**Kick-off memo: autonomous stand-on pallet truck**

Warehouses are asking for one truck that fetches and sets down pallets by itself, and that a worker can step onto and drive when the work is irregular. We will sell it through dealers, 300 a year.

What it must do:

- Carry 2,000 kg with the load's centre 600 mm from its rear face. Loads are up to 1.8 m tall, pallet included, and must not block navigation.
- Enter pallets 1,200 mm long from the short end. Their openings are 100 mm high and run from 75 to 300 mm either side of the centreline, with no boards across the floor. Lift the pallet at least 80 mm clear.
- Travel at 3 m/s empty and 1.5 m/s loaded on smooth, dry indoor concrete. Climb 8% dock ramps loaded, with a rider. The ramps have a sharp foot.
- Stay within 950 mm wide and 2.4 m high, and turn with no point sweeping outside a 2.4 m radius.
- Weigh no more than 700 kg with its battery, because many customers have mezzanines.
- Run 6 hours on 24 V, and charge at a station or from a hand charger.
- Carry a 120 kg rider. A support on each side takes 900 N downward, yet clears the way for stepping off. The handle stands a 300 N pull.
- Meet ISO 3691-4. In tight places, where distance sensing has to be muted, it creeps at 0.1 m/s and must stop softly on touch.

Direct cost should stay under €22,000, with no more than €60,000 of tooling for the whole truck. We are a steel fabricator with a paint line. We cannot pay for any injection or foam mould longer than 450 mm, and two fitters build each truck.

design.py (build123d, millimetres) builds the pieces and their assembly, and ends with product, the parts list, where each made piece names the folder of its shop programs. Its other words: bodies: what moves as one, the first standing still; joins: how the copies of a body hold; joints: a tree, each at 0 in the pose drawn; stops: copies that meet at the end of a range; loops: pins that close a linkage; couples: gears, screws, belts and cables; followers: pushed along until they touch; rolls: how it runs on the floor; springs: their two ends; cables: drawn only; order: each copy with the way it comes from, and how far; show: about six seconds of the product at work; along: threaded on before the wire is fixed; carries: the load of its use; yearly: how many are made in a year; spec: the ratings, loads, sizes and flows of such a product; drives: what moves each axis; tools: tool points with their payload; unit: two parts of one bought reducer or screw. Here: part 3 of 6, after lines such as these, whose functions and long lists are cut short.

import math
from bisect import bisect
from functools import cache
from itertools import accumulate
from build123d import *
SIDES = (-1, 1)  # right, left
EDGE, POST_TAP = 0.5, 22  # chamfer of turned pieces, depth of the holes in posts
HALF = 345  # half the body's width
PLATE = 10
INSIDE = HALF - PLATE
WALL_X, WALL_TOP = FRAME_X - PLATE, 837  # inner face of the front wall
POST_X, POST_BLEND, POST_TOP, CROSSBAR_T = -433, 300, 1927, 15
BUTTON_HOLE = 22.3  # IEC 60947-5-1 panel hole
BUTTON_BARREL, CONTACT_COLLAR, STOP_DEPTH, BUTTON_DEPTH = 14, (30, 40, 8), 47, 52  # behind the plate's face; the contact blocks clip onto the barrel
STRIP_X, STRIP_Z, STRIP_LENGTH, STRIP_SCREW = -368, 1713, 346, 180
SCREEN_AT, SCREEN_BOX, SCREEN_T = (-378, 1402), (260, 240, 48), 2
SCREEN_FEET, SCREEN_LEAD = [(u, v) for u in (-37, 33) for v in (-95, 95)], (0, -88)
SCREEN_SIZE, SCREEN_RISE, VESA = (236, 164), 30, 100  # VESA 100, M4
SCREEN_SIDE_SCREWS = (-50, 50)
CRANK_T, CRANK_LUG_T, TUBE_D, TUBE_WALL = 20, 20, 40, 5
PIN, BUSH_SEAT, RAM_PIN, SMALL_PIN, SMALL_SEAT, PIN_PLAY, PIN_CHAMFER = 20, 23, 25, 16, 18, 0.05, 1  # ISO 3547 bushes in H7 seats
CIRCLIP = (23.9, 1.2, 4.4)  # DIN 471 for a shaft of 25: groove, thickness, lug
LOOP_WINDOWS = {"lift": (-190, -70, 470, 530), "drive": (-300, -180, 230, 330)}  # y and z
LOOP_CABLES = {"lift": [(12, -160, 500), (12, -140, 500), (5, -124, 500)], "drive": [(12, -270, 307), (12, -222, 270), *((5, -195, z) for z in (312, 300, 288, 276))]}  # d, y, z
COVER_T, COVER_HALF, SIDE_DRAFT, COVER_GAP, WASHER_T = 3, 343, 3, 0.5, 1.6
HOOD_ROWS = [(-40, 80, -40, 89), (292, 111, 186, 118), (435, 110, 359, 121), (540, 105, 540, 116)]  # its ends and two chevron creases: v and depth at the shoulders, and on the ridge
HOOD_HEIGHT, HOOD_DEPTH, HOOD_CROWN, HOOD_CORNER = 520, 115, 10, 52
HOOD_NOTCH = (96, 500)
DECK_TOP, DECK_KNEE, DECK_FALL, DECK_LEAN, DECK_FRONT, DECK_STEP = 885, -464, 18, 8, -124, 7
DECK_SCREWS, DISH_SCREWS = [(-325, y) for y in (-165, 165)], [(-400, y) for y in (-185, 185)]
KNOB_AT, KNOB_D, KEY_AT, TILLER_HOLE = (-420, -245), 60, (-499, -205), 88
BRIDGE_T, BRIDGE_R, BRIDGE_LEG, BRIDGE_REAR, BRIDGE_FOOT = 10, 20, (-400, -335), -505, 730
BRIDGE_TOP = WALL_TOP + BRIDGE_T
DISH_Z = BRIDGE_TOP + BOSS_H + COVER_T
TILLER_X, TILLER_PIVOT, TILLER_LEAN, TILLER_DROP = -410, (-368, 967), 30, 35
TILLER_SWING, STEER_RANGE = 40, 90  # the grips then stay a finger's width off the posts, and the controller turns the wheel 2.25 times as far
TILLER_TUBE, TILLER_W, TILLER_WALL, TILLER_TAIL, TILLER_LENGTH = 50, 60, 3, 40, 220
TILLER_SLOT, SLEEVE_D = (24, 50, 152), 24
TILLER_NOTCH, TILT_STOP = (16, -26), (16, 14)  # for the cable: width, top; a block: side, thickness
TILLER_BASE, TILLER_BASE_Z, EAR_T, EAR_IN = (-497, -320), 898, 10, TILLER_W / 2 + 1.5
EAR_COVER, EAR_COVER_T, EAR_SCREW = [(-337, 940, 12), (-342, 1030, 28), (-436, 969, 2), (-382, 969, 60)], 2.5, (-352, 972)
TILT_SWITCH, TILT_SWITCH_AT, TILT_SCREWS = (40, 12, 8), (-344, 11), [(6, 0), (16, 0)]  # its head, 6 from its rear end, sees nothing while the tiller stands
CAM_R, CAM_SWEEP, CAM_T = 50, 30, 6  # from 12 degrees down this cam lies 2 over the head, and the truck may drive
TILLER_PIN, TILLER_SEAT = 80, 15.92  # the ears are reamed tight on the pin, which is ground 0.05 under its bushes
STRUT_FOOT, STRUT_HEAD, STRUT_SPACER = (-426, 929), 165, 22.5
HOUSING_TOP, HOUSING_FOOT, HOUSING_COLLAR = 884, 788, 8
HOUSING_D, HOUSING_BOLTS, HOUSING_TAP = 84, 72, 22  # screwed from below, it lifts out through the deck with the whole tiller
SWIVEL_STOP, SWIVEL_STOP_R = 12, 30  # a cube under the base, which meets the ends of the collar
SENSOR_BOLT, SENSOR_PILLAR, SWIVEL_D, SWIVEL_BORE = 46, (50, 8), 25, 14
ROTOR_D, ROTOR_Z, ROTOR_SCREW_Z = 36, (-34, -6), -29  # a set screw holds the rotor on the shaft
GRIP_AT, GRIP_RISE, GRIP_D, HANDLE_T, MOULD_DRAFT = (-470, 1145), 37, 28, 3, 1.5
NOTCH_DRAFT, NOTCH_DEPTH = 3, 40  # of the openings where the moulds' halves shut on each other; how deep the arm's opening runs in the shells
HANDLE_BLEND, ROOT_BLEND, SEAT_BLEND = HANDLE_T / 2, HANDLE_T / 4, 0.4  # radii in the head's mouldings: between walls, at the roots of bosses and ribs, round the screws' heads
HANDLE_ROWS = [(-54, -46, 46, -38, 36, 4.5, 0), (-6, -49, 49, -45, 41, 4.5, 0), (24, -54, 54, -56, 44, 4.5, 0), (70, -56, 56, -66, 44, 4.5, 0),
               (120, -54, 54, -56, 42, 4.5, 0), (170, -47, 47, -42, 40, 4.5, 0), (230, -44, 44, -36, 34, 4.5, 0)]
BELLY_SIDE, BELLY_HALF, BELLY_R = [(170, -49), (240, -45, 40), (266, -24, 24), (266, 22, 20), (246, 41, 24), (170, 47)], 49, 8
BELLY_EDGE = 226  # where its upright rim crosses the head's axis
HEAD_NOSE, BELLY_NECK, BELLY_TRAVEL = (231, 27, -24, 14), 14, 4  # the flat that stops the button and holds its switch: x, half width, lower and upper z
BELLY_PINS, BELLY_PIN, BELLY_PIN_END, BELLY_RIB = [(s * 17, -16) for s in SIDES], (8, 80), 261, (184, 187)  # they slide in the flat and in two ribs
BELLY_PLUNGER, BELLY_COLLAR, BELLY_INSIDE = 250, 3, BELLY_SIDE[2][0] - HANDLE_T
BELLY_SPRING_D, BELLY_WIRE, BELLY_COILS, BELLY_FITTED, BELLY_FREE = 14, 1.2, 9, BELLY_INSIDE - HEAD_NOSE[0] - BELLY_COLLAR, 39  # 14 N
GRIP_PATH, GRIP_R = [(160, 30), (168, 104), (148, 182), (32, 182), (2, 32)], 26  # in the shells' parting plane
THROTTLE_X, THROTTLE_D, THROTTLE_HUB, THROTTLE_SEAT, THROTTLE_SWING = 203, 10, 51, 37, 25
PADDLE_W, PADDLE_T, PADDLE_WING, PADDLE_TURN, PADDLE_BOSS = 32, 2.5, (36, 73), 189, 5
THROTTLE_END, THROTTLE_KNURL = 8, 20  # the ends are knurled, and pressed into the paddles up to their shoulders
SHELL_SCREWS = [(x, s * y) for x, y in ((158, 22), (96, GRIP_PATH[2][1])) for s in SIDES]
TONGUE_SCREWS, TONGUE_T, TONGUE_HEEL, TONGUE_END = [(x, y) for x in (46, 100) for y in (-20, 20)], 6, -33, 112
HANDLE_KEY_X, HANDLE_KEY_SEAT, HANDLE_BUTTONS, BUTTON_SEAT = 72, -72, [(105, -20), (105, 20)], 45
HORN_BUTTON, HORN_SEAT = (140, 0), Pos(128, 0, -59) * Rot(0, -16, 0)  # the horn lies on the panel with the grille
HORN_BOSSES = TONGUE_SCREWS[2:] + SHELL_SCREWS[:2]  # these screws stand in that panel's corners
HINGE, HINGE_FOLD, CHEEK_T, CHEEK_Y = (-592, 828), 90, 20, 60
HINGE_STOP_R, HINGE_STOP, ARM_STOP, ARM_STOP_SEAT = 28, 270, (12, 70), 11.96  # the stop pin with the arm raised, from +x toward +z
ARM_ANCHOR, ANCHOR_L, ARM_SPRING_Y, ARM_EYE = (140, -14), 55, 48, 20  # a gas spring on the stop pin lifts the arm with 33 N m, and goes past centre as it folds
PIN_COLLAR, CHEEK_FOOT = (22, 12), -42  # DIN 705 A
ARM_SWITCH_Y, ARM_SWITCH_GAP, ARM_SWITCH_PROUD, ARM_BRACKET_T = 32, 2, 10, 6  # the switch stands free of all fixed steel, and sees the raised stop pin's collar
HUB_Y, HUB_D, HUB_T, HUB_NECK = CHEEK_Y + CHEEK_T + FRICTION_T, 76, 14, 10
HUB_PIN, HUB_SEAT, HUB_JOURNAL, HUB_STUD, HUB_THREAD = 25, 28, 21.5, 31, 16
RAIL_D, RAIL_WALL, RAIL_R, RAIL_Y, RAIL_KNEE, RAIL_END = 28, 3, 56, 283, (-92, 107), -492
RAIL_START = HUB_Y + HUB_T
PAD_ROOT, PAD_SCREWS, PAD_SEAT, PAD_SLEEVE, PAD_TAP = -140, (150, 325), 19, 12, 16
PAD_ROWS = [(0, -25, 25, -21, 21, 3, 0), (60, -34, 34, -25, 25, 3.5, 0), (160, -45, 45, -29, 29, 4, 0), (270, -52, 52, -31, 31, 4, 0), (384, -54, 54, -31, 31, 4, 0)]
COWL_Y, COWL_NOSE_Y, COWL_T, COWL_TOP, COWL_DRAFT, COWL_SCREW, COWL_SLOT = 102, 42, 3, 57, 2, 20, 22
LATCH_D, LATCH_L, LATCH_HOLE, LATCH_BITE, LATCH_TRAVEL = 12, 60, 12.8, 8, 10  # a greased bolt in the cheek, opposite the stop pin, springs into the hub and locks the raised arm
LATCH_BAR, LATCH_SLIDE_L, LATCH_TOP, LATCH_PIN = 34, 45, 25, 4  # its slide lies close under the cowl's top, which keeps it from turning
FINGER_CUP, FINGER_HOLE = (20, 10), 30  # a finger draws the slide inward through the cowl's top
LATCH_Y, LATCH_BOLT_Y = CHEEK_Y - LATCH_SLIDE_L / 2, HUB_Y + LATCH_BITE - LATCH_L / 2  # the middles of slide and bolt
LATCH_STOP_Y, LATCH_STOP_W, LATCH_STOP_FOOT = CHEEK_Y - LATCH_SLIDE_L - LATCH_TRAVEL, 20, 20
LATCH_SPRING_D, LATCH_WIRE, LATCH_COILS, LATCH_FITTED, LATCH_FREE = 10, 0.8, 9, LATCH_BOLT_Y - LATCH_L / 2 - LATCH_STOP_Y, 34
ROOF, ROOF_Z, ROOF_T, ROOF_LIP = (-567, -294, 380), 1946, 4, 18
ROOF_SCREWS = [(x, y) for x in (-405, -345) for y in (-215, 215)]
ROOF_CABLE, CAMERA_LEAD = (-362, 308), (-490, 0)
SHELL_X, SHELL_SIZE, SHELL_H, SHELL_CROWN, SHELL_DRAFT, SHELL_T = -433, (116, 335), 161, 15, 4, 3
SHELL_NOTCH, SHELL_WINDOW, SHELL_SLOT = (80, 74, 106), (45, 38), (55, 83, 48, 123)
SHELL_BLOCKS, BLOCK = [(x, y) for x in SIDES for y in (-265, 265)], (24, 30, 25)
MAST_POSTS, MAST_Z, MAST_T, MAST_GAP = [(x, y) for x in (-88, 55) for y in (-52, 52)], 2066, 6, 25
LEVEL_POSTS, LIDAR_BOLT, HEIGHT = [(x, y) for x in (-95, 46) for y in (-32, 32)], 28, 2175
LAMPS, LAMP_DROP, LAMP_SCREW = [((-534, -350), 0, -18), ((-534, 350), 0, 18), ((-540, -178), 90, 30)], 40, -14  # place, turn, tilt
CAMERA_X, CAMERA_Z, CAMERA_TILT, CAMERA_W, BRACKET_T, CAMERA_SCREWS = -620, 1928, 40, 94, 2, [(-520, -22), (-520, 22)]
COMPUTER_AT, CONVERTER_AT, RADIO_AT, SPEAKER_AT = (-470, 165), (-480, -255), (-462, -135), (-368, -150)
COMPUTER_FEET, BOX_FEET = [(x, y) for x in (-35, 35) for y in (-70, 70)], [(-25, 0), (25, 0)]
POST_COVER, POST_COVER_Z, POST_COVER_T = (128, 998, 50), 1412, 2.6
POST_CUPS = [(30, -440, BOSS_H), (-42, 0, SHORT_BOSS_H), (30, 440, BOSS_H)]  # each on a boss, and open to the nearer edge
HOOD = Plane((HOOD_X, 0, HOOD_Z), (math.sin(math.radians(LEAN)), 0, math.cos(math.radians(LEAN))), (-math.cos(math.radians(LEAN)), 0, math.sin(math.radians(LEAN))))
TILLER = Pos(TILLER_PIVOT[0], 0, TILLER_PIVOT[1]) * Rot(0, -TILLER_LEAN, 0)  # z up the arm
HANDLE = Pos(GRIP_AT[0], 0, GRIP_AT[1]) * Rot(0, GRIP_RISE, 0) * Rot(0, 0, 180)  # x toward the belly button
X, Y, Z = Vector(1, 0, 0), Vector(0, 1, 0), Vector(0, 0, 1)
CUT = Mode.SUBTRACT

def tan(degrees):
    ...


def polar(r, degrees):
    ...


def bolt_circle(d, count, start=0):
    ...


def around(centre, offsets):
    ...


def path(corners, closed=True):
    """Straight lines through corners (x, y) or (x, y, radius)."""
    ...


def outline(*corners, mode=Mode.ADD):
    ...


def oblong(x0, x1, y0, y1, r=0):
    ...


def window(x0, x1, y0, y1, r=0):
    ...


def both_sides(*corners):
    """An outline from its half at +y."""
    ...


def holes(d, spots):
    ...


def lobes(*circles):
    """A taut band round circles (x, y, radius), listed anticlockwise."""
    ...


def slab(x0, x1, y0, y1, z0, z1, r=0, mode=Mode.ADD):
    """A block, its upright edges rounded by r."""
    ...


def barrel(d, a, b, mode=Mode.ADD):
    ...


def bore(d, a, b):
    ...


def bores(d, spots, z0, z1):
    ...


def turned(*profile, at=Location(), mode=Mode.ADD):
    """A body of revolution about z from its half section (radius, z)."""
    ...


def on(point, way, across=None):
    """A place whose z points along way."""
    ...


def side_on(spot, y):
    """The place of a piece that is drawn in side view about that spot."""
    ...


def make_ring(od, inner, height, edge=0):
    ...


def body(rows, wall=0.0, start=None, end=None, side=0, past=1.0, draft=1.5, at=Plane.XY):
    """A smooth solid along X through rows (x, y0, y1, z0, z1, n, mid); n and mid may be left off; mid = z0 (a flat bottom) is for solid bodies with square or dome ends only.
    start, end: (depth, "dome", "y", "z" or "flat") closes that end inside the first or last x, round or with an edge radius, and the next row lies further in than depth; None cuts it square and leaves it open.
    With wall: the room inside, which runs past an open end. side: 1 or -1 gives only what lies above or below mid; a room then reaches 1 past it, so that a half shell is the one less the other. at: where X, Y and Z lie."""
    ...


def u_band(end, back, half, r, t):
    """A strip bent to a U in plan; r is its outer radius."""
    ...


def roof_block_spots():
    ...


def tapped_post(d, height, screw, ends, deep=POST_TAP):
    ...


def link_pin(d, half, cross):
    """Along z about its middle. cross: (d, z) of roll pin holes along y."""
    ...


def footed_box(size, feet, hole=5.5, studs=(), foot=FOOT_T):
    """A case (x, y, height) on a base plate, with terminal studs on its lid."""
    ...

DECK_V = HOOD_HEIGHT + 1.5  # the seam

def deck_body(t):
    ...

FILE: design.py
def deck_trims():
    """What the router takes off, seen along the hood's edge: room for the posts with their cables, and for the arm cheeks."""
    sides = [[(s * (HALF + 20), 3), (s * (INSIDE - 4), 3, 10), (s * (INSIDE - 4), DECK_FRONT + 56, 10), (s * (INSIDE - 26), DECK_FRONT + 56, 10), (s * (INSIDE - 26), DECK_FRONT - 20), (s * (HALF + 20), DECK_FRONT - 20)] for s in SIDES]
    return [*sides, oblong(-HOOD_NOTCH[0], HOOD_NOTCH[0], 88, 150, 10)]


def deck_corners():
    """And seen from above: room for the posts' rear edges, so that the deck lifts straight off."""
    return [oblong(POST_X - 4, POST_X + 26, *sorted((s * (INSIDE - 4), s * (HALF + 16))), 6) for s in SIDES]


def make_deck():
    level = HOOD.location.inverse()
    with BuildPart() as deck:
        add(deck_body(0))
        add(deck_body(COVER_T), mode=CUT)
        slab(DECK_V, DECK_V + 200, -HALF, HALF, DECK_FRONT, 150, mode=Mode.INTERSECT)
        for trim in deck_trims():
            add(Solid.extrude(Plane.YZ.offset(DECK_V - 1) * Face(path(trim)), X * 200), mode=CUT)
        for corner in deck_corners():
            add(level * Solid.extrude(Pos(0, 0, DECK_TOP + 20) * Face(path(corner)), Z * -120), mode=CUT)
        for d, spots in ((TILLER_HOLE, [(TILLER_X, 0)]), (BUTTON_HOLE, [KNOB_AT, KEY_AT]), (6.6, DECK_SCREWS + DISH_SCREWS)):
            for x, y in spots:
                bore(d, (level * Pos(x, y, DISH_Z - 8)).position, (level * Pos(x, y, DECK_TOP + 20)).position)
    return deck.part


def drafted(x0, x1, half, height, t, r, edge, corner_front=None):
    """One swelling of the head shell, with rounded top edges."""
    def plan(z):
        d = t + z * tan(SHELL_DRAFT)
        return Pos(0, 0, z) * path(both_sides((x1 - d, half - d, (corner_front or r) - t), (x0 + d, half - d, r - t)))
    solid = Solid.make_loft([plan(-12), plan(height - t)], True)
    return solid.fillet(edge - t, solid.edges().group_by(Axis.Z)[-1]) if edge else solid


def arch(half, height, r, proud, t):
    """A raised panel on the head shell's rear wall."""
    def outline_at(x, grow):
        lean = height * tan(SHELL_DRAFT)
        corners = [(half + grow, -12), (half + grow - lean, height + grow, r + grow), (lean - half - grow, height + grow, r + grow), (-half - grow, -12)]
        return Plane((x, 0, 0), Y, (1, 0, -tan(SHELL_DRAFT))) * path(corners)
    face = -SHELL_SIZE[0] - proud + t
    return Solid.make_loft([outline_at(face, -5 - 0.55 * t), outline_at(face + 20, 7 - 0.55 * t)], True)


def shell_body(t):
    length, half = SHELL_SIZE
    with BuildPart() as shell:
        add(drafted(-length, length, half, SHELL_H + 10, t, 36, 0, 20))
        radius = half**2 / (2 * SHELL_CROWN)
        barrel(2 * (radius - t), (-200, 0, SHELL_H - radius), (200, 0, SHELL_H - radius), Mode.INTERSECT)
        fillet([e for e in shell.edges() if min(v.Z for v in e.vertices()) > 100], 12 - t)
        add(drafted(-length + 20, 40, half + 28, 116, t, 26, 22))
        add(arch(210, 104, 40, 8, t))
        add(arch(68, 70, 22, 16, t))
    return shell.part


def shell_notch():
    x, half, z = SHELL_NOTCH
    return Pos(0, 0, z) * path(oblong(-SHELL_SIZE[0] - 40, x, -half, half, 10))


def shell_windows():
    """For the camera's lead and the speaker."""
    rear = on((-SHELL_SIZE[0] - 14, 0, 0), X, Y) * path(oblong(-SHELL_WINDOW[0], SHELL_WINDOW[0], -20, SHELL_WINDOW[1], 8))
    return [rear, *(on((0, s * (SHELL_SIZE[1] - 2), 0), -Y, X) * path(oblong(*SHELL_SLOT, 5)) for s in SIDES)]


def make_head_shell():
    with BuildPart() as shell:
        add(shell_body(0))
        add(shell_body(SHELL_T), mode=CUT)
        slab(-200, 200, -400, 400, COVER_GAP, 200, mode=Mode.INTERSECT)
        extrude(Face(shell_notch()), amount=100, dir=Z, mode=CUT)
        for wire in shell_windows():
            extrude(Face(wire), amount=14, both=True, mode=CUT)
    return shell.part


@cache
def make_shell_block():
    x, y, z = BLOCK
    with BuildPart() as block:
        with BuildSketch(Plane.XZ):
            outline((-x / 2, 0), (x / 2, 0), (x / 2 - z * tan(SHELL_DRAFT), z), (-x / 2, z))
        extrude(amount=y / 2, both=True)
        bores(3.3, [(0, 0)], 0, z)
    return block.part


def post_cover_body(t):
    width, length, depth = POST_COVER
    with BuildPart() as cover:
        with BuildSketch(Plane.XZ):
            outline((width / 2 + 4, -12), (width / 2 - 17, depth, 12), (23 - width / 2, depth, 24), (-5.5 - width / 2, -12))
            if t:
                offset(amount=-t)
        extrude(amount=length / 2 + 20, both=True)
        for x, y, boss in POST_CUPS:
            r = 13 + 0.72 * t
            add(blade(*((x - r, width) if x > 0 else (-width, x + r)), y - r, y + r, boss + POST_COVER_T - t, depth, r - 1, 18), mode=CUT)
            if not t:
                fillet(cover.edges(Select.NEW), POST_COVER_T)
    return cover.part


@cache
def make_post_cover():
    with BuildPart() as cover:
        add(post_cover_body(0))
        add(post_cover_body(POST_COVER_T), mode=CUT)
        slab(-100, 100, -POST_COVER[1] / 2, POST_COVER[1] / 2, COVER_GAP, 100, mode=Mode.INTERSECT)
        bores(6.6, [cup[:2] for cup in POST_CUPS], 0, POST_COVER[2])
    return cover.part


# ---------------------------------------------------------------- tiller

def tiller_stops():
    """Blocks inside the ears: the arm's tail meets the first when it stands, its back the second when it is down."""
    half = TILT_STOP[0] / 2
    return TILLER * Pos(-TILLER_TUBE / 2 - half, 0, half - TILLER_TAIL), TILLER * Rot(0, -TILLER_DROP, 0) * Pos(-TILLER_TUBE / 2 - half, 0, 66)


def square_bar(side, length):
    with BuildPart() as bar:
        slab(-side / 2, side / 2, -side / 2, side / 2, -length / 2, length / 2)
    return bar.part


@cache
def make_tiller_stop():
    return square_bar(*TILT_STOP)


def make_swivel_stop():
    return square_bar(SWIVEL_STOP, SWIVEL_STOP)


@cache
def make_tiller_ear():
    (x0, x1), z = TILLER_BASE, TILLER_BASE_Z + PLATE
    with BuildPart() as ear:
        with BuildSketch(Plane.XZ):
            outline((x0, z), (x1, z), (x1 - 12, 1030, 34), (-440, 990, 80), (x0, 952, 20))
            holes(TILLER_SEAT, [TILLER_PIVOT])
            holes(8, [STRUT_FOOT])
            holes(4, [EAR_SCREW])
        extrude(amount=EAR_T / 2, both=True)
    return ear.part


@cache
def make_ear_cover():
    """Hides the end of the tilt pin."""
    with BuildPart() as cover:
        with BuildSketch(Plane.XZ):
            outline(*EAR_COVER)
            holes(4.5, [EAR_SCREW])
        extrude(amount=EAR_COVER_T / 2, both=True)
    return cover.part


def make_tilt_switch():
    x, y, z = TILT_SWITCH
    with BuildPart() as switch:
        slab(-x / 2, x / 2, -y / 2, y / 2, 0, z, 1)
        bores(3.4, TILT_SCREWS, 0, z)
    return switch.part


def make_tiller_cam():
    """On the arm's back; its leading corner hangs under the pivot while the tiller stands."""
    rim = [polar(CAM_R, 270 - TILLER_LEAN - k * CAM_SWEEP / 2) for k in range(3)]
    with BuildPart() as cam:
        with BuildSketch(Plane.XZ):
            with BuildLine():
                ThreePointArc(*rim)
                Polyline(rim[2], (-TILLER_TUBE / 2, -12), rim[0])
            make_face()
        extrude(amount=CAM_T / 2, both=True)
    return cam.part


def make_tiller_pin():
    return link_pin(SMALL_PIN, TILLER_PIN / 2, [])


def make_tiller_base():
    with BuildPart() as base:
        with BuildSketch():
            outline(*oblong(TILLER_BASE[0] - TILLER_X, TILLER_BASE[1] - TILLER_X, -EAR_IN - EAR_T, EAR_IN + EAR_T))
            holes(24.4, [(0, 0)])
            holes(3, around((TILT_SWITCH_AT[0] - TILLER_X, TILT_SWITCH_AT[1]), TILT_SCREWS))
        extrude(amount=PLATE)
    return base.part


def tiller_shaft_section():
    """Radius and height from the lower end up; the bearings' seats are 6005, 25 k6."""
    top, end, r = TILLER_BASE_Z - HOUSING_TOP, HOUSING_FOOT - HOUSING_TOP - 38, SWIVEL_D / 2
    return [(r - 1, end), (r, end + 1), (r, 0), (16, 0), (16, top), (12, top), (12, top + PLATE - 2)]


def make_tiller_shaft():
    section, foot = tiller_shaft_section(), HOUSING_FOOT - HOUSING_TOP
    root, t, _ = CIRCLIP
    with BuildPart() as shaft:
        turned((SWIVEL_BORE / 2, section[0][1]), *section, (SWIVEL_BORE / 2, section[-1][1]))
        turned(*oblong(root / 2, SWIVEL_D, foot - t - 0.1, foot), mode=CUT)
    return shaft.part


def housing_section():
    """The outside from the lower end up, and the bore from the upper end down; the seats are 6005, 47 N7."""
    top, foot, seat = HOUSING_TOP - BRIDGE_TOP, HOUSING_FOOT - BRIDGE_TOP, 46.98 / 2
    return ([(29.8 - EDGE, foot), (29.8, foot + EDGE), (29.8, 0), (HOUSING_D / 2, 0), (HOUSING_D / 2, top + HOUSING_COLLAR)],
            [(seat + 1, top + HOUSING_COLLAR), (seat + 1, top + EDGE), (seat, top - EDGE), (seat, top - 12), (21, top - 12), (21, foot + 12), (seat, foot + 12), (seat, foot + EDGE), (seat + EDGE, foot)])


def make_tiller_housing():
    (outside, inside), top = housing_section(), HOUSING_TOP - BRIDGE_TOP
    with BuildPart() as housing:
        turned(*outside, *inside)
        bores(6, bolt_circle(HOUSING_BOLTS, 4, 45), 0, HOUSING_TAP)
        with BuildSketch(Plane.XY.offset(top)):
            apex = (-SWIVEL_STOP / 2 / math.sin(math.radians(TILLER_SWING)), 0)
            outline(apex, *around(apex, [polar(80, s * TILLER_SWING) for s in SIDES]))
        extrude(amount=HOUSING_COLLAR, mode=CUT)
    return housing.part


def make_angle_sensor():
    with BuildPart() as sensor:
        turned((18.1, -24), (32, -24), (32, -4), (18.1, -4))
        slab(-SENSOR_BOLT - 7, SENSOR_BOLT + 7, -9, 9, -6, 0, 4)
        bores(36.2, [(0, 0)], -6, 0)
        bores(6.6, bolt_circle(2 * SENSOR_BOLT, 2), -6, 0)
    return sensor.part


def make_sensor_rotor():
    """Its collar stands out under the sensor."""
    with BuildPart() as rotor:
        turned(*oblong(SWIVEL_D / 2 + 0.025, ROTOR_D / 2, *ROTOR_Z))
        bore(4, (0, 0, ROTOR_SCREW_Z), (-ROTOR_D, 0, ROTOR_SCREW_Z))
    return rotor.part


def tiller_notch():
    half, top = TILLER_NOTCH[0] / 2, TILLER_NOTCH[1]
    return path(oblong(-half, half, -TILLER_TAIL - 2 * half, top, half - 1))


def make_tiller_arm():
    h, w, (slot, z0, z1) = TILLER_TUBE / 2, TILLER_W / 2, TILLER_SLOT
    with BuildPart() as arm:
        slab(-h, h, -w, w, -TILLER_TAIL, TILLER_LENGTH, 1.5 * TILLER_WALL)
        slab(TILLER_WALL - h, h - TILLER_WALL, TILLER_WALL - w, w - TILLER_WALL, -TILLER_TAIL, TILLER_LENGTH, 0.5 * TILLER_WALL, CUT)
        with BuildSketch(Plane.YZ.offset(-h)):
            with Locations((0, (z0 + z1) / 2)):
                SlotOverall(z1 - z0, slot, rotation=90)
            add(Face(tiller_notch()))
        extrude(amount=TILLER_WALL, mode=CUT)
        bore(SLEEVE_D + 0.2, (0, -w, 0), (0, w, 0))
        bore(8, (0, -w, STRUT_HEAD), (0, w, STRUT_HEAD))
    return arm.part


def make_tiller_sleeve():
    return make_ring(SLEEVE_D, SMALL_SEAT, TILLER_W, EDGE)


ARM_IN_HEAD = HANDLE.inverse() * TILLER
TONGUE_Z, TONGUE_CABLE = (ARM_IN_HEAD * Pos(TONGUE_HEEL, 0, TILLER_LENGTH)).position.Z, 12


def make_tiller_tongue():
    """Closes the arm's end and carries the head."""
    t, bend = TONGUE_T, TILLER_LEAN + GRIP_RISE
    heel, tip = Vector(TONGUE_HEEL, TILLER_LENGTH), (ARM_IN_HEAD.inverse() * Pos(TONGUE_END, 0, TONGUE_Z)).position
    inner, lift = heel + (t * tan(bend / 2), t), Vector(polar(t, 90 - bend))
    with BuildPart() as tongue:
        with BuildSketch(Plane.XZ):
            outline((TILLER_TUBE / 2 - 1, TILLER_LENGTH), (heel.X, heel.Y, 2 * t), (tip.X, tip.Z), (tip.X + lift.X, tip.Z + lift.Y), (inner.X, inner.Y, t), (TILLER_TUBE / 2 - 1, TILLER_LENGTH + t))
        extrude(amount=TILLER_W / 2 - 1, both=True)
        bores(12, [(TONGUE_CABLE, 0)], TILLER_LENGTH, TILLER_LENGTH + t)
        for x, y in TONGUE_SCREWS:
            bore(6, *((ARM_IN_HEAD.inverse() * Pos(x, y, TONGUE_Z + k)).position for k in (0, t)))
    return tongue.part


STRUT_TOP = (TILLER * Pos(0, 0, STRUT_HEAD)).position
STRUT = on(STRUT_TOP, Vector(STRUT_FOOT[0], 0, STRUT_FOOT[1]) - STRUT_TOP, Y)  # z toward the rod's eye
STRUT_LENGTH = math.dist(STRUT_FOOT, (STRUT_TOP.X, STRUT_TOP.Z))


def make_gas_spring_tube():
    with BuildPart() as tube:
        turned((0, 14), (9, 14, 2), (9, 106, 2), (4.05, 106), (4.05, 100), (7.5, 100), (7.5, 20), (0, 20))
        barrel(16, (-4, 0, 0), (4, 0, 0))
        slab(-4, 4, -5, 5, 0, 15)
        bore(8.1, (-4, 0, 0), (4, 0, 0))
    return tube.part


def make_gas_spring_rod():
    with BuildPart() as rod:
        turned((0, 90), (7.4, 90), (7.4, 97), (4, 97), (4, STRUT_LENGTH - 6), (0, STRUT_LENGTH - 6))
        barrel(16, (-8.5, 0, STRUT_LENGTH), (8.5, 0, STRUT_LENGTH))
        bore(8.1, (-9, 0, STRUT_LENGTH), (9, 0, STRUT_LENGTH))
    return rod.part


def taper(r, at, height, draft=MOULD_DRAFT):
    """A cone along z that widens from radius r at that point."""
    return Solid.make_cone(r, r + abs(height) * tan(draft), abs(height), Plane(at, z_dir=Z * height))


def blade(x0, x1, y0, y1, z, height, r, draft=MOULD_DRAFT):
    """The same, oblong."""
    return Solid.make_loft([Pos(0, 0, z + h) * path(oblong(x0 - g, x1 + g, y0 - g, y1 + g, r + g)) for h in (0, height) for g in [abs(h) * tan(draft)]], True)


def floor_rounded(pocket, way, r=HANDLE_BLEND):
    """With the edges of its last face along that way rounded."""
    return pocket.fillet(r, pocket.faces().sort_by(Axis((0, 0, 0), way))[-1].edges())


def footed(boss):
    """A boss that stands on the floor of the horn's panel, with its root rounded."""
    floor = Plane(Pos(0, 0, HANDLE_T) * HORN_SEAT)
    stem = boss.split(floor)
    root = stem.faces().sort_by(Axis.Z)[0]
    with BuildPart() as foot:
        add(stem)
        barrel(root.bounding_box().size.X + 4 * ROOT_BLEND, root.center(), root.center() - floor.z_dir * HANDLE_T)
        fillet(foot.edges().sort_by_distance(root.edge() @ 0.5)[0], ROOT_BLEND)
    return foot.part


@cache
def handle_skin(t):
    """Body, grips, flats for the switches and pockets for the screws, less a wall t. Outside, grips and flats are rounded at their feet; inside, at their floors."""
    panel = lambda rise: Pos(0, 0, rise + t) * HORN_SEAT * path(oblong(*(s * (size + 0.4 * rise - 0.7 * t) for size in (42, 30) for s in SIDES), 10 + 0.4 * rise - 0.7 * t))
    runs = [path([(x, s * y, GRIP_R) if 0 < k < len(GRIP_PATH) - 1 else (x, s * y) for k, (x, y) in enumerate(GRIP_PATH)], closed=False) for s in SIDES]
    flat = floor_rounded if t == HANDLE_T else lambda pocket, way: pocket
    with BuildPart() as skin:
        add(body(HANDLE_ROWS, t, start=(32, "dome"), end=(24, "dome"), draft=MOULD_DRAFT))
        for swelling in ([Solid.sweep(Face(Wire.make_circle(GRIP_D / 2 - t, Plane(run @ 0, Z, run % 0))), run) for run in runs],
                         flat(Solid.make_loft([panel(0), panel(22)], True), -Z),
                         flat(taper(19 - 0.7 * t, (HANDLE_KEY_X, 0, HANDLE_KEY_SEAT + t), 20, 20), -Z),
                         [flat(blade(THROTTLE_X, HEAD_NOSE[0] - t, t - HEAD_NOSE[1], HEAD_NOSE[1] - t, 0, z - math.copysign(t, z), 5 - t, -0.5), Z * z) for z in HEAD_NOSE[2:]],
                         [flat(taper(13.5 - 0.7 * t, (*spot, BUTTON_SEAT - t), -12, 20), Z) for spot in (*HANDLE_BUTTONS, HORN_BUTTON)]):
            add(swelling)
            if not t:
                fillet(skin.edges(Select.NEW), HANDLE_BLEND)
        pockets = {spot: taper(r + t, (*spot, seat - HANDLE_T + t), -80, 0.5) for r, seat, points in ((5.5, TONGUE_Z, TONGUE_SCREWS), (4.4, 0, SHELL_SCREWS)) for spot in points}
        if t == HANDLE_T:
            add([boss for spot, boss in pockets.items() if spot not in HORN_BOSSES], mode=CUT)
            fillet(skin.edges(Select.NEW), ROOT_BLEND)
            add([footed(pockets[spot]) for spot in HORN_BOSSES], mode=CUT)
        else:
            add([floor_rounded(pocket, Z, SEAT_BLEND) for pocket in pockets.values()], mode=CUT)
    return skin.part


def handle_room(side):
    """The hollow of that half, less its bosses or ribs, which are rounded at their roots."""
    with BuildPart() as room:
        add(handle_skin(HANDLE_T))
        if side > 0:
            add([taper(4.2, (*spot, 0), 50, 0.5) for spot in SHELL_SCREWS], mode=CUT)
            fillet(room.edges(Select.NEW).filter_by_position(Axis.Z, 1, 50), ROOT_BLEND)
        else:
            cradle = [blade(THROTTLE_X - 16, THROTTLE_X + 14, y - 1, y + 1, 0, -50, 0.9, 0.5) for y in (THROTTLE_SEAT - 14, THROTTLE_SEAT - 6)]  # of the throttle sensor
            guides = [blade(*BELLY_RIB, y - 7, y + 7, z + 8, -40, 1, 0.5) for y, z in BELLY_PINS]  # of the belly button
            for rib in cradle + guides:
                add(rib, mode=CUT)
                fillet(room.edges(Select.NEW), ROOT_BLEND)
    return room.part


def handle_notches():
    """Openings across the parting: for the arm, the throttle shaft and the belly switch."""
    corners = [(ARM_IN_HEAD * Pos(s * (TILLER_TUBE / 2 + 0.6), 0, z)).position for s, z in ((1, 210), (1, 140), (-1, 140), (-1, 210))]
    half, neck = TILLER_W / 2 + 0.6, BELLY_NECK / 2 + 0.1
    arm = Solid.extrude(Plane.XZ.offset(50) * Face(path([(p.X, p.Z) for p in corners])), Y * 100)
    drafts = Solid.extrude(Plane.YZ.offset(-90) * Face(path([(s * (half + (NOTCH_DEPTH - abs(z)) * tan(NOTCH_DRAFT)), s * z) for s in SIDES for z in (-60, 0, 60)])), X * 120)
    switch = Solid.extrude(Plane.YZ.offset(HEAD_NOSE[0] - 10) * Face(path([(s * (neck + (neck - abs(z)) * tan(NOTCH_DRAFT)), s * z) for s in SIDES for z in (-neck, 0, neck)])), X * 14)
    return [arm & drafts, Solid.make_cylinder(THROTTLE_D / 2 + 0.2, 100, Plane((THROTTLE_X, -50, 0), z_dir=Y)), switch]


def horn_grille():
    return [blade(118 + 9 * k, 121 + 9 * k, -10, 10, -52 + 2.6 * k, -14, 1, NOTCH_DRAFT) for k in range(4)]


def handle_half(side):
    with BuildPart() as shell:
        add(handle_skin(0))
        add(handle_room(side), mode=CUT)
        if side > 0:
            for spot in SHELL_SCREWS:
                bores(3.4, [spot], 0, 37 if abs(spot[1]) < 50 else GRIP_D / 2 - HANDLE_T)
            bores(16.2, [*HANDLE_BUTTONS, HORN_BUTTON], 0, 60)
        else:
            bore(22.1, (THROTTLE_X, THROTTLE_SEAT - 17, 0), (THROTTLE_X, THROTTLE_SEAT - 3, 0))
            bores(BUTTON_HOLE, [(HANDLE_KEY_X, 0)], -80, -60)
            bores(6.6, TONGUE_SCREWS, TONGUE_Z - 10, TONGUE_Z)
            bores(4.6, SHELL_SCREWS, -10, 0)
            add(horn_grille(), mode=CUT)
        add(handle_notches(), mode=CUT)
        slab(-100, 300, -250, 250, *sorted((0, 100 * side)), mode=Mode.INTERSECT)
    return shell.part


def make_lower_shell():
    with BuildPart() as shell:
        add(handle_half(-1))
        for y, z in BELLY_PINS:
            bore(BELLY_PIN[0] + 0.2, (BELLY_RIB[0] - 2, y, z), (HEAD_NOSE[0], y, z))
    return shell.part


def make_upper_shell():
    return handle_half(1)


BELLY_RIM = Plane((BELLY_EDGE, 0, 0), Y, (1, 0, -tan(GRIP_RISE)))


def belly_body(t):
    half = lambda x: BELLY_HALF - t - (x - BELLY_EDGE) * tan(MOULD_DRAFT)
    with BuildPart() as belly:
        with BuildSketch(Plane.XZ):
            outline(*BELLY_SIDE)
            if t:
                offset(amount=-t)
        extrude(amount=60, both=True)
        with BuildSketch():
            outline(*both_sides((280, half(280)), (160, half(160))))
        extrude(amount=60, both=True, mode=Mode.INTERSECT)
        fillet([e for e in belly.edges() if abs(e.center().Y) > 1 and e.center().X > 190], BELLY_R - t)
    return belly.part


def make_belly_button():
    """Its stem presses the switch; the bosses for its pins land on the head's nose."""
    stop = HEAD_NOSE[0] + BELLY_TRAVEL
    with BuildPart() as button:
        add(belly_body(0))
        add(belly_body(HANDLE_T), mode=CUT)
        split(bisect_by=BELLY_RIM)
        for r, x, (y, z) in ((2.5, BELLY_PLUNGER, (0, 0)), *((BELLY_PIN[0] / 2 + 2.5, stop, spot) for spot in BELLY_PINS)):
            add(on((x, y, z), X) * taper(r, (0, 0, 0), 40, 0.5) & belly_body(HANDLE_T / 2))
            fillet(button.edges(Select.NEW), ROOT_BLEND)
        for y, z in BELLY_PINS:
            bore(BELLY_PIN[0] - 0.1, (stop, y, z), (BELLY_PIN_END, y, z))
    return button.part


def make_belly_switch():
    """The shells close on the square neck between its collars."""
    h = BELLY_NECK / 2
    with BuildPart() as switch:
        slab(-h, h, -h, h, -16, 0)
        for z in (-HANDLE_T - 0.2 - BELLY_COLLAR, 0):
            slab(-h - 3, h + 3, -h - 3, h + 3, z, z + BELLY_COLLAR, 2)
        barrel(10, (0, 0, BELLY_COLLAR), (0, 0, 10))
        bore(5.1, (0, 0, -8), (0, 0, 10))
    return switch.part


def make_belly_spring():
    return make_ring(BELLY_SPRING_D, BELLY_SPRING_D - 2 * BELLY_WIRE, BELLY_FITTED)  # the room that its coils take


def make_horn():
    with BuildPart() as horn:
        turned((0, 8), (13, 8), (13, 0), (17, 0), (17, 12, 1), (0, 12))
    return horn.part


def throttle_end():
    """From the tip to the shoulder."""
    r, half = THROTTLE_END / 2, THROTTLE_HUB + PADDLE_W - 3 * PADDLE_T
    return [(r - EDGE, half), (r, half - EDGE), (r, THROTTLE_HUB - PADDLE_BOSS), (THROTTLE_D / 2, THROTTLE_HUB - PADDLE_BOSS)]


def make_throttle_shaft():
    end = [(0, throttle_end()[0][1]), *throttle_end()]
    with BuildPart() as shaft:
        turned(*((r, -z) for r, z in end), *end[::-1])
    return shaft.part


def make_throttle_sensor():
    with BuildPart() as sensor:
        turned((5.5, 0), (11, 0), (11, 16), (5.5, 16), (5.5, 14), (8.1, 14), (8.1, 2), (5.5, 2))
    return sensor.part


def paddle_body(t):
    """A hub with two wings; z points away from the head."""
    with BuildPart() as paddle:
        for s in SIDES:
            for z in (-t, PADDLE_W - t):
                with BuildSketch(Plane.XY.offset(z)):
                    lobes(*((x, y, r - t - z * tan(1)) for x, y, r in ((0, 0, 17), (*polar(PADDLE_WING[0], s * PADDLE_WING[1]), 4.6))))
            loft(ruled=True)
    return paddle.part

@cache
def make_paddle():
    with BuildPart() as paddle:
        add(paddle_body(0))
        fillet(paddle.edges().group_by(Axis.Z)[-1], 2)
        add(paddle_body(PADDLE_T), mode=CUT)
        add(taper(THROTTLE_END / 2 + 2.3, (0, 0, -PADDLE_BOSS), PADDLE_BOSS + PADDLE_W - 1, 0.5))
        fillet(paddle.edges().filter_by_position(Axis.Z, PADDLE_W - PADDLE_T - 0.01, PADDLE_W - PADDLE_T + 0.01), PADDLE_T / 2)  # inside corners
        bores(THROTTLE_END - 0.1, [(0, 0)], -PADDLE_BOSS, PADDLE_W - PADDLE_T)
    return paddle.part


# ---------------------------------------------------------------- side arms; origin on the hinge

LATCH_AT = polar(HINGE_STOP_R, HINGE_STOP - 180)


def cheek_slot():
    """The arm's stop pin runs in it."""
    with BuildSketch(mode=Mode.PRIVATE) as slot:
        SlotArc(Edge.make_circle(HINGE_STOP_R, start_angle=HINGE_STOP, end_angle=HINGE_STOP + HINGE_FOLD), ARM_STOP[0] + 0.4)
    return slot.sketch


@cache
def make_arm_cheek():
    under, wall = WALL_TOP - HINGE[1], BRIDGE_REAR - HINGE[0]
    with BuildPart() as cheek:
        with BuildSketch(Plane.XZ):
            outline((-42, CHEEK_FOOT, 30), (24, CHEEK_FOOT, 20), (40, -32, 10), (ARM_ANCHOR[0] + 18, -32, 12), (ARM_ANCHOR[0] + 18, under), (wall, under), (wall, under + BRIDGE_T), (wall - 24, 24, 20), cowl_top(36, COWL_T), cowl_top(4, COWL_T), (-42, 22, 30))
            holes(HUB_SEAT, [(0, 0)])
            holes(ARM_STOP_SEAT, [ARM_ANCHOR])
            holes(LATCH_D, [LATCH_AT])
            add(cheek_slot(), mode=CUT)
        extrude(amount=CHEEK_T / 2, both=True)
        bore(5, *((cowl_seat() * Pos(0, 0, h)).position for h in (0, -18)))
    return cheek.part


@cache
def make_arm_bracket():
    """Holds the arm's switch off the cheek's inner face."""
    reach = CHEEK_Y - ARM_SWITCH_Y
    with BuildPart() as bracket:
        with BuildSketch():
            outline((reach, -8), (reach, 12), (-12, 12, 10), (-12, -12, 10), (12, -12))
            holes(12, [(0, 0)])
        extrude(amount=ARM_BRACKET_T / 2, both=True)
    return bracket.part


def hub_section():
    """Thread, journal, collar and the neck that goes into the rail; z points outward from the collar's inner face."""
    r, neck, end, step = (HUB_PIN - PIN_PLAY) / 2, RAIL_D / 2 - RAIL_WALL - 0.1, -HUB_JOURNAL - HUB_STUD, -HUB_JOURNAL
    return [(HUB_THREAD / 2 - 1.5, end), (HUB_THREAD / 2, end + 1.5), (HUB_THREAD / 2, step), (r - EDGE, step), (r, step + EDGE), (r, 0), (HUB_D / 2, 0), (HUB_D / 2, HUB_T - 1), (HUB_D / 2 - 1, HUB_T),
            (neck, HUB_T), (neck, HUB_T + HUB_NECK - 1), (neck - 1, HUB_T + HUB_NECK)]


@cache
def make_arm_hub():
    section = hub_section()
    with BuildPart() as hub:
        turned((0, section[0][1]), *section, (0, section[-1][1]))
        bores(ARM_STOP_SEAT, [(0, HINGE_STOP_R)], 0, HUB_T)
        bores(LATCH_HOLE, [(0, -HINGE_STOP_R)], 0, HUB_T)
    return hub.part


@cache
def make_latch_bolt():
    return link_pin(LATCH_D, LATCH_L / 2, [(LATCH_PIN, LATCH_Y - LATCH_BOLT_Y)])


@cache
def make_latch_slide():
    """Holds the bolt and its spring in one bore along z; x points up, to the finger's cup."""
    (d, depth), half = FINGER_CUP, LATCH_SLIDE_L / 2
    with BuildPart() as slider:
        with BuildSketch():
            outline(*oblong(LATCH_TOP - LATCH_BAR, LATCH_TOP, -LATCH_BAR / 2, LATCH_BAR / 2))
            holes(LATCH_D, [(0, 0)])
        extrude(amount=half, both=True)
        bore(LATCH_PIN, (0, -LATCH_BAR, 0), (0, LATCH_BAR, 0))
        bore(d, (LATCH_TOP, 0, 0), (LATCH_TOP - depth, 0, 0))
    return slider.part


@cache
def make_latch_spring():
    return make_ring(LATCH_SPRING_D, LATCH_SPRING_D - 2 * LATCH_WIRE, LATCH_FITTED)  # the room that its coils take


def make_latch_stop():
    """Reaches from the bridge in between the two slides; it seats their springs and ends their travel."""
    (x, z), w = LATCH_AT, LATCH_STOP_W / 2
    wall, top = BRIDGE_REAR - HINGE[0], BRIDGE_TOP - HINGE[1]
    with BuildPart() as stop:
        with BuildSketch(Plane.XZ):
            outline((x - w, z - w, 4), (wall, top - BRIDGE_T), (wall, top), (wall + LATCH_STOP_FOOT, top), (wall + LATCH_STOP_FOOT, top + w, 4), (x - w, z + w, 4))
        extrude(amount=LATCH_STOP_Y, both=True)
    return stop.part


ARM_SPRING_ENDS = around(HINGE, [ARM_ANCHOR, polar(HINGE_STOP_R, HINGE_STOP)])


def arm_spring_eye(z):
    barrel(ARM_EYE, (-ARM_EYE / 2, 0, z), (ARM_EYE / 2, 0, z))
    bore(ARM_STOP[0] + 0.1, (-ARM_EYE, 0, z), (ARM_EYE, 0, z))


@cache
def make_arm_spring_tube():
    with BuildPart() as tube:
        turned((0, 14), (11, 14, 2), (11, 88, 2), (5.05, 88), (5.05, 78), (9, 78), (9, 20), (0, 20))
        slab(-6, 6, -6, 6, 0, 15)
        arm_spring_eye(0)
    return tube.part


@cache
def make_arm_spring_rod():
    length = math.dist(*ARM_SPRING_ENDS)
    with BuildPart() as rod:
        turned((0, 66), (8.9, 66), (8.9, 73), (5, 73), (5, length), (0, length))
        arm_spring_eye(length)
    return rod.part


@cache
def make_pin_collar():
    d, width = PIN_COLLAR
    with BuildPart() as collar:
        add(make_ring(d, ARM_STOP[0] + 0.02, width, EDGE))
        bore(6, (0, 0, width / 2), (d, 0, width / 2))
    return collar.part


def rail_corners(side):
    return [Vector(0, side * RAIL_START, 0), Vector(0, side * RAIL_Y, 0), Vector(RAIL_KNEE[0], side * RAIL_Y, RAIL_KNEE[1]), Vector(RAIL_END, side * RAIL_Y, RAIL_KNEE[1])]


def rail(side):
    with BuildPart() as tube:
        with BuildLine() as run:
            FilletPolyline(*rail_corners(side), radius=RAIL_R)
        with BuildSketch(Plane(rail_corners(side)[0], z_dir=side * Y)):
            Circle(RAIL_D / 2)
            Circle(RAIL_D / 2 - RAIL_WALL, mode=CUT)
        sweep(path=run.line)
        for u in PAD_SCREWS:
            bore(PAD_SLEEVE + 0.2, (PAD_ROOT - u, side * RAIL_Y - RAIL_D, RAIL_KNEE[1]), (PAD_ROOT - u, side * RAIL_Y + RAIL_D, RAIL_KNEE[1]))
    return tube.part


def make_right_rail():
    return rail(-1)


def make_left_rail():
    return rail(1)


@cache
def make_pad_sleeve():
    """Welded through the rail, so that the pads' screws clamp steel and not foam."""
    return tapped_post(PAD_SLEEVE, 2 * PAD_SEAT, 6, SIDES, PAD_TAP)


def pad_skin(inner):
    """The outside of half a pad, x along it, z off the parting."""
    with BuildPart() as pad:
        add(body(PAD_ROWS, start=(10, "flat"), end=(20, "flat"), side=1, draft=3))
        for u in PAD_SCREWS:
            turned((0, -1), (PAD_SLEEVE / 2 + 0.1, -1), (PAD_SLEEVE / 2 + 0.1, PAD_SEAT), (9.5, PAD_SEAT), (27 if inner else 15, 34), (0, 34), at=Pos(u, 0), mode=CUT)
        if inner:
            barrel(18, (PAD_SCREWS[0], 0, 34), (PAD_SCREWS[1], 0, 35.5), CUT)
        else:
            panel = lambda z, grow: Pos(0, 0, z) * path(both_sides((356 + grow, 24 + grow, 8), (126 - grow, 13 + grow, 8)))
            add(Solid.make_loft([panel(26.5, 0), panel(33, 6)], True), mode=CUT)
    return pad.part


def pad_groove():
    return Solid.make_cylinder(RAIL_D / 2, PAD_ROOT - RAIL_END + 7, Plane((-5, 0, 0), z_dir=X))


def pad_half(inner):
    with BuildPart() as pad:
        add(pad_skin(inner))
        add(pad_groove(), mode=CUT)
    return pad.part


@cache
def make_inner_pad():
    return pad_half(True)


@cache
def make_outer_pad():
    return pad_half(False)


def cowl_top(x, t=0):
    return x, COWL_TOP + x * tan(COWL_DRAFT) - t


def cowl_seat(t=0):
    x, z = cowl_top(COWL_SCREW, t)
    return Pos(x, 0, z) * Rot(0, -COWL_DRAFT, 0)


def finger_seats():
    """On the slides' tops, halfway along their travel."""
    return [side_on(LATCH_AT, s * (LATCH_Y - LATCH_TRAVEL / 2)) * Rot(0, -COWL_DRAFT, 0) * Pos(0, 0, LATCH_TOP) for s in SIDES]


def cowl_body(t):
    nose = [cowl_top(90, t), (*cowl_top(-36, t), 44 - t), (-68 + t, 24, 20 - t), (-75 + t, -12, 8 - t), (-16 + t / 2, -112 + t, 8 - t), (90, -118 + t)]
    flank = [cowl_top(90, t), (*cowl_top(-18, t), 34 - t), (-44 + t, 18, 30 - t), (-46 + t, -14, 30 - t), (4 + t / 2, -85 + t, 14 - t), (90, -90 + t)]
    side = lambda s: Pos(0, s * (COWL_Y - t), 0) * Rot(0, 0, s * COWL_DRAFT) * (Plane.XZ * path(flank))
    return Solid.make_loft([side(1), *(Plane.XZ.offset(y) * path(nose) for y in (-COWL_NOSE_Y, COWL_NOSE_Y)), side(-1)], True)


def cowl_parting():
    """What lies behind the rim, which follows hood and deck."""
    (v0, w0), w1 = HOOD_ROWS[2][2:], HOOD_DEPTH + 2.5
    face = [(v0 - 60, w0 + 1.5), (DECK_V, w1), (DECK_V + 160, w1 - 160 * tan(DECK_LEAN)), (DECK_V + 160, -60), (v0 - 60, -60)]
    return side_on(HINGE, 0).inverse() * HOOD.location * Solid.extrude(Plane.XZ.offset(200) * Face(path(face)), Y * 400)


def cowl_slots():
    mouth = COWL_SLOT + (90 + COWL_SLOT) * tan(NOTCH_DRAFT)
    slot = Face(path([(90, -mouth), (90, mouth), (-COWL_SLOT, COWL_SLOT, COWL_SLOT - 1), (-COWL_SLOT, -COWL_SLOT, COWL_SLOT - 1)]))
    return [Solid.extrude(Plane.XZ.offset(s * (COWL_Y - 12)) * slot, Y * -s * 20) for s in SIDES]


def cowl_blank():
    """As moulded."""
    room = cowl_body(COWL_T)
    flanks = room.faces().sort_by(Axis.Y)
    with BuildPart() as cowl:
        add(cowl_body(0))
        add(room.fillet(COWL_T / 2, [edge for face in (flanks[0], flanks[-1]) for edge in face.edges().sort_by(Axis.X)[:-1]]), mode=CUT)  # inside corners
        add([cowl_parting(), *cowl_slots()], mode=CUT)
    return cowl.part


def make_arm_cowl():
    with BuildPart() as cowl:
        add(cowl_blank())
        for s in SIDES:
            bore(5.5, *((cowl_seat() * Pos(0, s * (CHEEK_Y + CHEEK_T / 2), h)).position for h in (-5, 1)))
        for seat in finger_seats():
            bore(FINGER_HOLE, seat.position, (seat * Pos(0, 0, 2 * COWL_T)).position)
    return cowl.part


# ---------------------------------------------------------------- sensor head and post fittings

def roof_units():
    return around(COMPUTER_AT, COMPUTER_FEET) + [spot for at in (CONVERTER_AT, RADIO_AT, SPEAKER_AT) for spot in around(at, BOX_FEET)]


def make_roof():
    """A shallow pan, open below; its top face is z = 0."""
    (x0, x1, half), t = ROOF, ROOF_T
    lip = [(0, -ROOF_LIP), (0, 0, 2 * t), (20, 0), (20, -t), (t, -t, t), (t, -ROOF_LIP)]
    with BuildPart() as roof:
        slab(x0 + 2 * t, x1 - 2 * t, 2 * t - half, half - 2 * t, -t, 0)
        for start, inward, length in (((x0, half - 2 * t), X, 2 * half - 4 * t), ((x1, 2 * t - half), -X, 2 * half - 4 * t), ((x0 + 2 * t, -half), Y, x1 - x0 - 4 * t), ((x1 - 2 * t, half), -Y, x1 - x0 - 4 * t)):
            with BuildSketch(Plane(start, inward, inward.cross(Z))):
                outline(*lip)
            extrude(amount=length, dir=inward.cross(Z))
        bores(6.6, ROOF_SCREWS + around((SHELL_X, 0), MAST_POSTS) + lamp_screws(), -t, 0)
        bores(4.6, roof_block_spots(), -t, 0)
        bores(4, roof_units() + CAMERA_SCREWS, -t, 0)
        bores(36, [(ROOF_CABLE[0], s * ROOF_CABLE[1]) for s in SIDES], -t, 0)
        bores(10, [*lamp_screws(44), CAMERA_LEAD], -t, 0)  # leads
    return roof.part


def lamp_screws(reach=LAMP_SCREW):
    return [around(at, [polar(reach, turn)])[0] for at, turn, _ in LAMPS]


def make_mast_plate():
    with BuildPart() as plate:
        with BuildSketch():
            outline(*oblong(-106, 68, -66, 66, 6))
            holes(6.6, MAST_POSTS)
            holes(6, LEVEL_POSTS)
            holes(24, [(0, 0)])
        extrude(amount=MAST_T)
    return plate.part


def make_level_plate():
    with BuildPart() as plate:
        with BuildSketch():
            outline(*oblong(-106, 56, -62, 62, 6))
            holes(6.6, LEVEL_POSTS)
            holes(5.5, bolt_circle(2 * LIDAR_BOLT, 4))
            holes(24, [(0, 0)])
        extrude(amount=MAST_T)
    return plate.part


LIDAR_Z = MAST_Z + 2 * MAST_T + MAST_GAP


def make_lidar():
    top = HEIGHT - LIDAR_Z
    with BuildPart() as lidar:
        turned((0, 0), (38, 0), (38, 12), (33, 14), (33, top - 14), (45, top - 14), (45, top - 9, 3), (30, top - 1, 30), (0, top))
        bores(5, bolt_circle(2 * LIDAR_BOLT, 4), 0, 12)
    return lidar.part


def make_camera_bracket():
    t, w = BRACKET_T, CAMERA_W / 2
    with BuildPart() as bracket:
        with BuildSketch(Plane.YZ.offset(-648)):
            outline(*((y, t - x, *r) for x, y, *r in u_band(37, 0, w + t, 2 * t, t)))
        extrude(amount=72)
        slab(-580, -508, -38, 38, 0, t)
        bores(4.5, CAMERA_SCREWS, 0, t)
        for x, z in camera_screws():
            bore(4.5, (x, -w - t, z - ROOF_Z), (x, w + t, z - ROOF_Z))
    return bracket.part


CAMERA = Pos(CAMERA_X, 0, CAMERA_Z) * Rot(0, -CAMERA_TILT, 0)


def camera_screws():
    return [(round((CAMERA * Pos(u, 0, 0)).position.X, 2), round((CAMERA * Pos(u, 0, 0)).position.Z, 2)) for u in (-16, 2)]


def make_camera():
    with BuildPart() as camera:
        with BuildSketch(Plane.XZ):
            outline(*oblong(-26, 12, -12, 12, 6))
        extrude(amount=CAMERA_W / 2, both=True)
        for y in (-28, 0, 28):
            bore(10, (-27, y, 0), (-25, y, 0))
        for u in (-16, 2):
            for s in SIDES:
                bore(4, (u, s * CAMERA_W / 2, 0), (u, s * (CAMERA_W / 2 - 10), 0))
    return camera.part


@cache
def make_lamp_bracket():
    with BuildPart() as bracket:
        with BuildSketch(Plane.YZ):
            lobes((0, -LAMP_DROP, 8), (0, -4, 11))
        extrude(amount=25, both=True)
        slab(-30, 30, -20, 20, 0, 20, mode=CUT)
        slab(-21, 21, -20, 20, -80, -10, mode=CUT)
        bores(6, [(LAMP_SCREW, 0)], -10, 0)
    return bracket.part


@cache
def make_lamp_body():
    """About its pivot; it shines down -z."""
    with BuildPart() as lamp:
        with BuildSketch(Plane.XZ):
            outline((-72, -42), (72, -42), (72, -26, 6), (0, -8, 250), (-72, -26, 6))
        extrude(amount=24, both=True)
        for k in range(-7, 7):
            slab(9 * k + 2.5, 9 * k + 6.5, -30, 30, -32, 0, mode=CUT)
        slab(-66, 66, -10, 10, -40, -24)
        slab(-21, 21, -8, 8, -24, 6)
    return lamp.part


@cache
def make_lamp_lens():
    with BuildPart() as lens:
        slab(-69, 69, -21, 21, -46, -42, 4)
    return lens.part


def make_computer():
    return footed_box((110, 124, 62), COMPUTER_FEET, 4.5, foot=4)


@cache
def make_small_box():
    return footed_box((36, 64, 44), BOX_FEET, 4.5, foot=4)


@cache
def make_strip_body():
    half = STRIP_LENGTH / 2
    with BuildPart() as strip:
        slab(-13, 13, -half, half, 0, 16)
        for s in SIDES:
            slab(-15, 15, s * (half - 6) - 6, s * (half - 6) + 6, 0, 26, 2)
        slab(-7, 7, -STRIP_SCREW - 7, STRIP_SCREW + 7, 0, 3, 3)
        bores(5.5, [(0, s * STRIP_SCREW) for s in SIDES], 0, 3)
    return strip.part


@cache
def make_strip_lens():
    with BuildPart() as lens:
        with BuildSketch(Plane.XZ):
            outline((-11, 16), (11, 16), (11, 26, 7), (-11, 26, 7))
        extrude(amount=STRIP_LENGTH / 2 - 12, both=True)
    return lens.part


def screen_channel(half, depth, height, top):
    """A U of sheet in plan; its web lies at z = top and its legs point to depth."""
    way = 1 if depth > top else -1
    with BuildSketch(Plane.XZ) as band:
        outline(*((y, top + way * x, *r) for x, y, *r in u_band(abs(depth - top), 0, half, 2 * SCREEN_T, SCREEN_T)))
    extrude(band.sketch, amount=height / 2, both=True)


def screen_side_holes(d):
    for v in SCREEN_SIDE_SCREWS:
        bore(d, (-SCREEN_BOX[0], v, 22), (SCREEN_BOX[0], v, 22))


def screen_vesa():
    return [(u * VESA / 2, SCREEN_RISE + v * VESA / 2) for u in SIDES for v in SIDES]


def screen_slab(inset, z0, z1, mode=Mode.ADD):
    w, h = (size / 2 - inset for size in SCREEN_SIZE)
    slab(-w, w, SCREEN_RISE - h, SCREEN_RISE + h, z0, z1, 4, mode)


def make_screen_back():
    """x toward the platform, y up, z off the post."""
    w, h, d = SCREEN_BOX
    with BuildPart() as back:
        screen_channel(w / 2 - SCREEN_T, d - 10, h, 0)
        bores(4.5, screen_vesa(), 0, SCREEN_T)
        bores(20, [(-SCREEN_LEAD[0], SCREEN_LEAD[1])], 0, SCREEN_T)
        screen_side_holes(3.3)
    return back.part


def make_screen_front():
    w, h, d = SCREEN_BOX
    with BuildPart() as front:
        screen_channel(w / 2, 2, h, d)
        screen_slab(-0.5, d - 5, d + 1, CUT)
        screen_side_holes(4.5)
    return front.part


def make_screen_case():
    with BuildPart() as case:
        screen_slab(0, 12, SCREEN_BOX[2] + 2)
        screen_slab(22, SCREEN_T, 12)
        bores(4, screen_vesa(), SCREEN_T, 14)
    return case.part


def make_screen_glass():
    with BuildPart() as glass:
        screen_slab(11, SCREEN_BOX[2] + 2, SCREEN_BOX[2] + 3)
    return glass.part


@cache
def make_switch_body(d=22, deep=28, collar=30, rise=4):
    """For a panel: the collar seats on z = 0."""
    with BuildPart() as switch:
        turned((0, -deep), (d / 2 - 1, -deep), (d / 2, 1 - deep), (d / 2, 0), (collar / 2, 0), (collar / 2, rise - 1), (collar / 2 - 1, rise), (0, rise))
    return switch.part


@cache
def make_switch_head(d, rise, stem, height):
    with BuildPart() as head:
        turned((0, rise), (0.25 * d, rise), (0.25 * d, rise + stem), (d / 2, rise + stem), (d / 2, rise + stem + height, height / 3), (0, rise + stem + height))
    return head.part


@cache
def make_contacts(depth):
    """A collar on the end of a button's barrel, and two contact blocks."""
    x, y, z = CONTACT_COLLAR
    with BuildPart() as contacts:
        slab(-x / 2, x / 2, -y / 2, y / 2, -BUTTON_BARREL - z, -BUTTON_BARREL, 2)
        for s in SIDES:
            slab(*sorted((s * 0.2, s * 10)), 1 - y / 2, y / 2 - 1, -depth, -BUTTON_BARREL - z)
    return contacts.part


# ---------------------------------------------------------------- standard parts

CAP_HEADS = {3: (5.5, 2.5), 4: (7, 3), 5: (8.5, 4), 6: (10, 5), 8: (13, 6), 10: (16, 8), 12: (18, 10)}  # head, key
BUTTON_HEADS = {4: (7.6, 2.2, 2.5), 5: (9.5, 2.75, 3), 6: (10.5, 3.3, 4), 8: (14, 4.4, 5)}  # head, height, key


def hexagon(flats, z0, z1, mode=Mode.ADD):
    add(Solid.extrude(Pos(0, 0, z0) * Face(path(bolt_circle(flats / math.cos(math.pi / 6), 6))), Z * (z1 - z0)), mode=mode)


@cache
def make_screw(kind, d, length):
    shank = [(0, -length), (d / 2 - 0.5, -length), (d / 2, 0.5 - length)]
    with BuildPart() as screw:
        if kind == "ISO4762":
            head, key = CAP_HEADS[d]
            turned(*shank, (d / 2, 0), (head / 2, 0), (head / 2, 0.9 * d), (head / 2 - 0.1 * d, d), (0, d))
            hexagon(key, 0.45 * d, d, CUT)
        elif kind == "ISO7380":
            head, height, key = BUTTON_HEADS[d]
            turned(*shank, (d / 2, 0), (head / 2, 0), (head / 2, 0.45 * height, 0.4 * height), (0.65 * key, height), (0, height))
            hexagon(key, 0.35 * height, height, CUT)
        elif kind == "ISO10642":
            turned(*shank, (d / 2, -0.62 * d), (1.12 * d, 0), (0, 0))
            hexagon(CAP_HEADS[d][1] - 1 - (d > 8), -0.4 * d, 0, CUT)
        elif kind == "ISO4026":
            turned(*shank, (d / 2, 0), (0, 0))
            hexagon(d / 2, -d / 3, 0, CUT)
        else:
            turned((0, -length), (0.4, -length), (d / 2, 0.8 * d - length), (d / 2, 0), (4, 0), (4, 2), (2.6, 3.5), (0, 3.5))
    return screw.part


@cache
def make_nut(d, flats, height, insert=0):
    with BuildPart() as nut:
        hexagon(flats, 0, height)
        if insert:
            barrel(0.9 * flats, (0, 0, height), (0, 0, height + insert))
        bores(d, [(0, 0)], 0, height + insert)
    return nut.part


@cache
def make_bush(d, od, length, flange=0, lip=0):
    """The flange's outer face lies on z = 0."""
    with BuildPart() as bush:
        turned(*([(d / 2, 0), (flange / 2, 0), (flange / 2, -lip), (od / 2, -lip)] if flange else [(d / 2, 0), (od / 2, 0)]), (od / 2, -length), (d / 2, -length))
    return bush.part


def make_grommet(hole, wall):
    r, seat = hole / 2 - 1.25, hole / 2 + 0.2
    with BuildPart() as grommet:
        turned((r, 1), (hole / 2 + 2, 1), (hole / 2 + 2, 0), (seat, 0), (seat, -wall), (r, -wall))  # the second lip is left off
    return grommet.part


def make_cable_entry(name, wall):
    """A split rubber plate that grips the cables in a window; its flange lies on z = 0."""
    y0, y1, z0, z1 = LOOP_WINDOWS[name]
    with BuildPart() as entry:
        slab(y0 - 0.2, y1 + 0.2, z0 - 0.2, z1 + 0.2, -wall, 0, 20.2)
        slab(y0 - 5, y1 + 5, z0 - 5, z1 + 5, 0, 3, 25)
        for d, y, z in LOOP_CABLES[name]:
            bores(d, [(y, z)], -wall, 3)
    return entry.part


def make_tube_plug():
    r = TUBE_D / 2 - TUBE_WALL + 0.04
    with BuildPart() as plug:
        turned((0, 0), (r, 0), (r, -11), (r - 1, -12), (r - 2, -12), (r - 2, -2), (0, -2))
    return plug.part


def make_circlip():
    root, t, lug_h = CIRCLIP
    with BuildPart() as clip:
        with BuildSketch():
            with Locations((0, 0.5)):
                Circle(root / 2 + 2.5)
            outline(*oblong(-6, 6, -root / 2 - lug_h + 0.6, -root / 4, 1))
            holes(root, [(0, 0)])
            window(-1.8, 1.8, -root, 0)
        extrude(amount=t)
    return clip.part
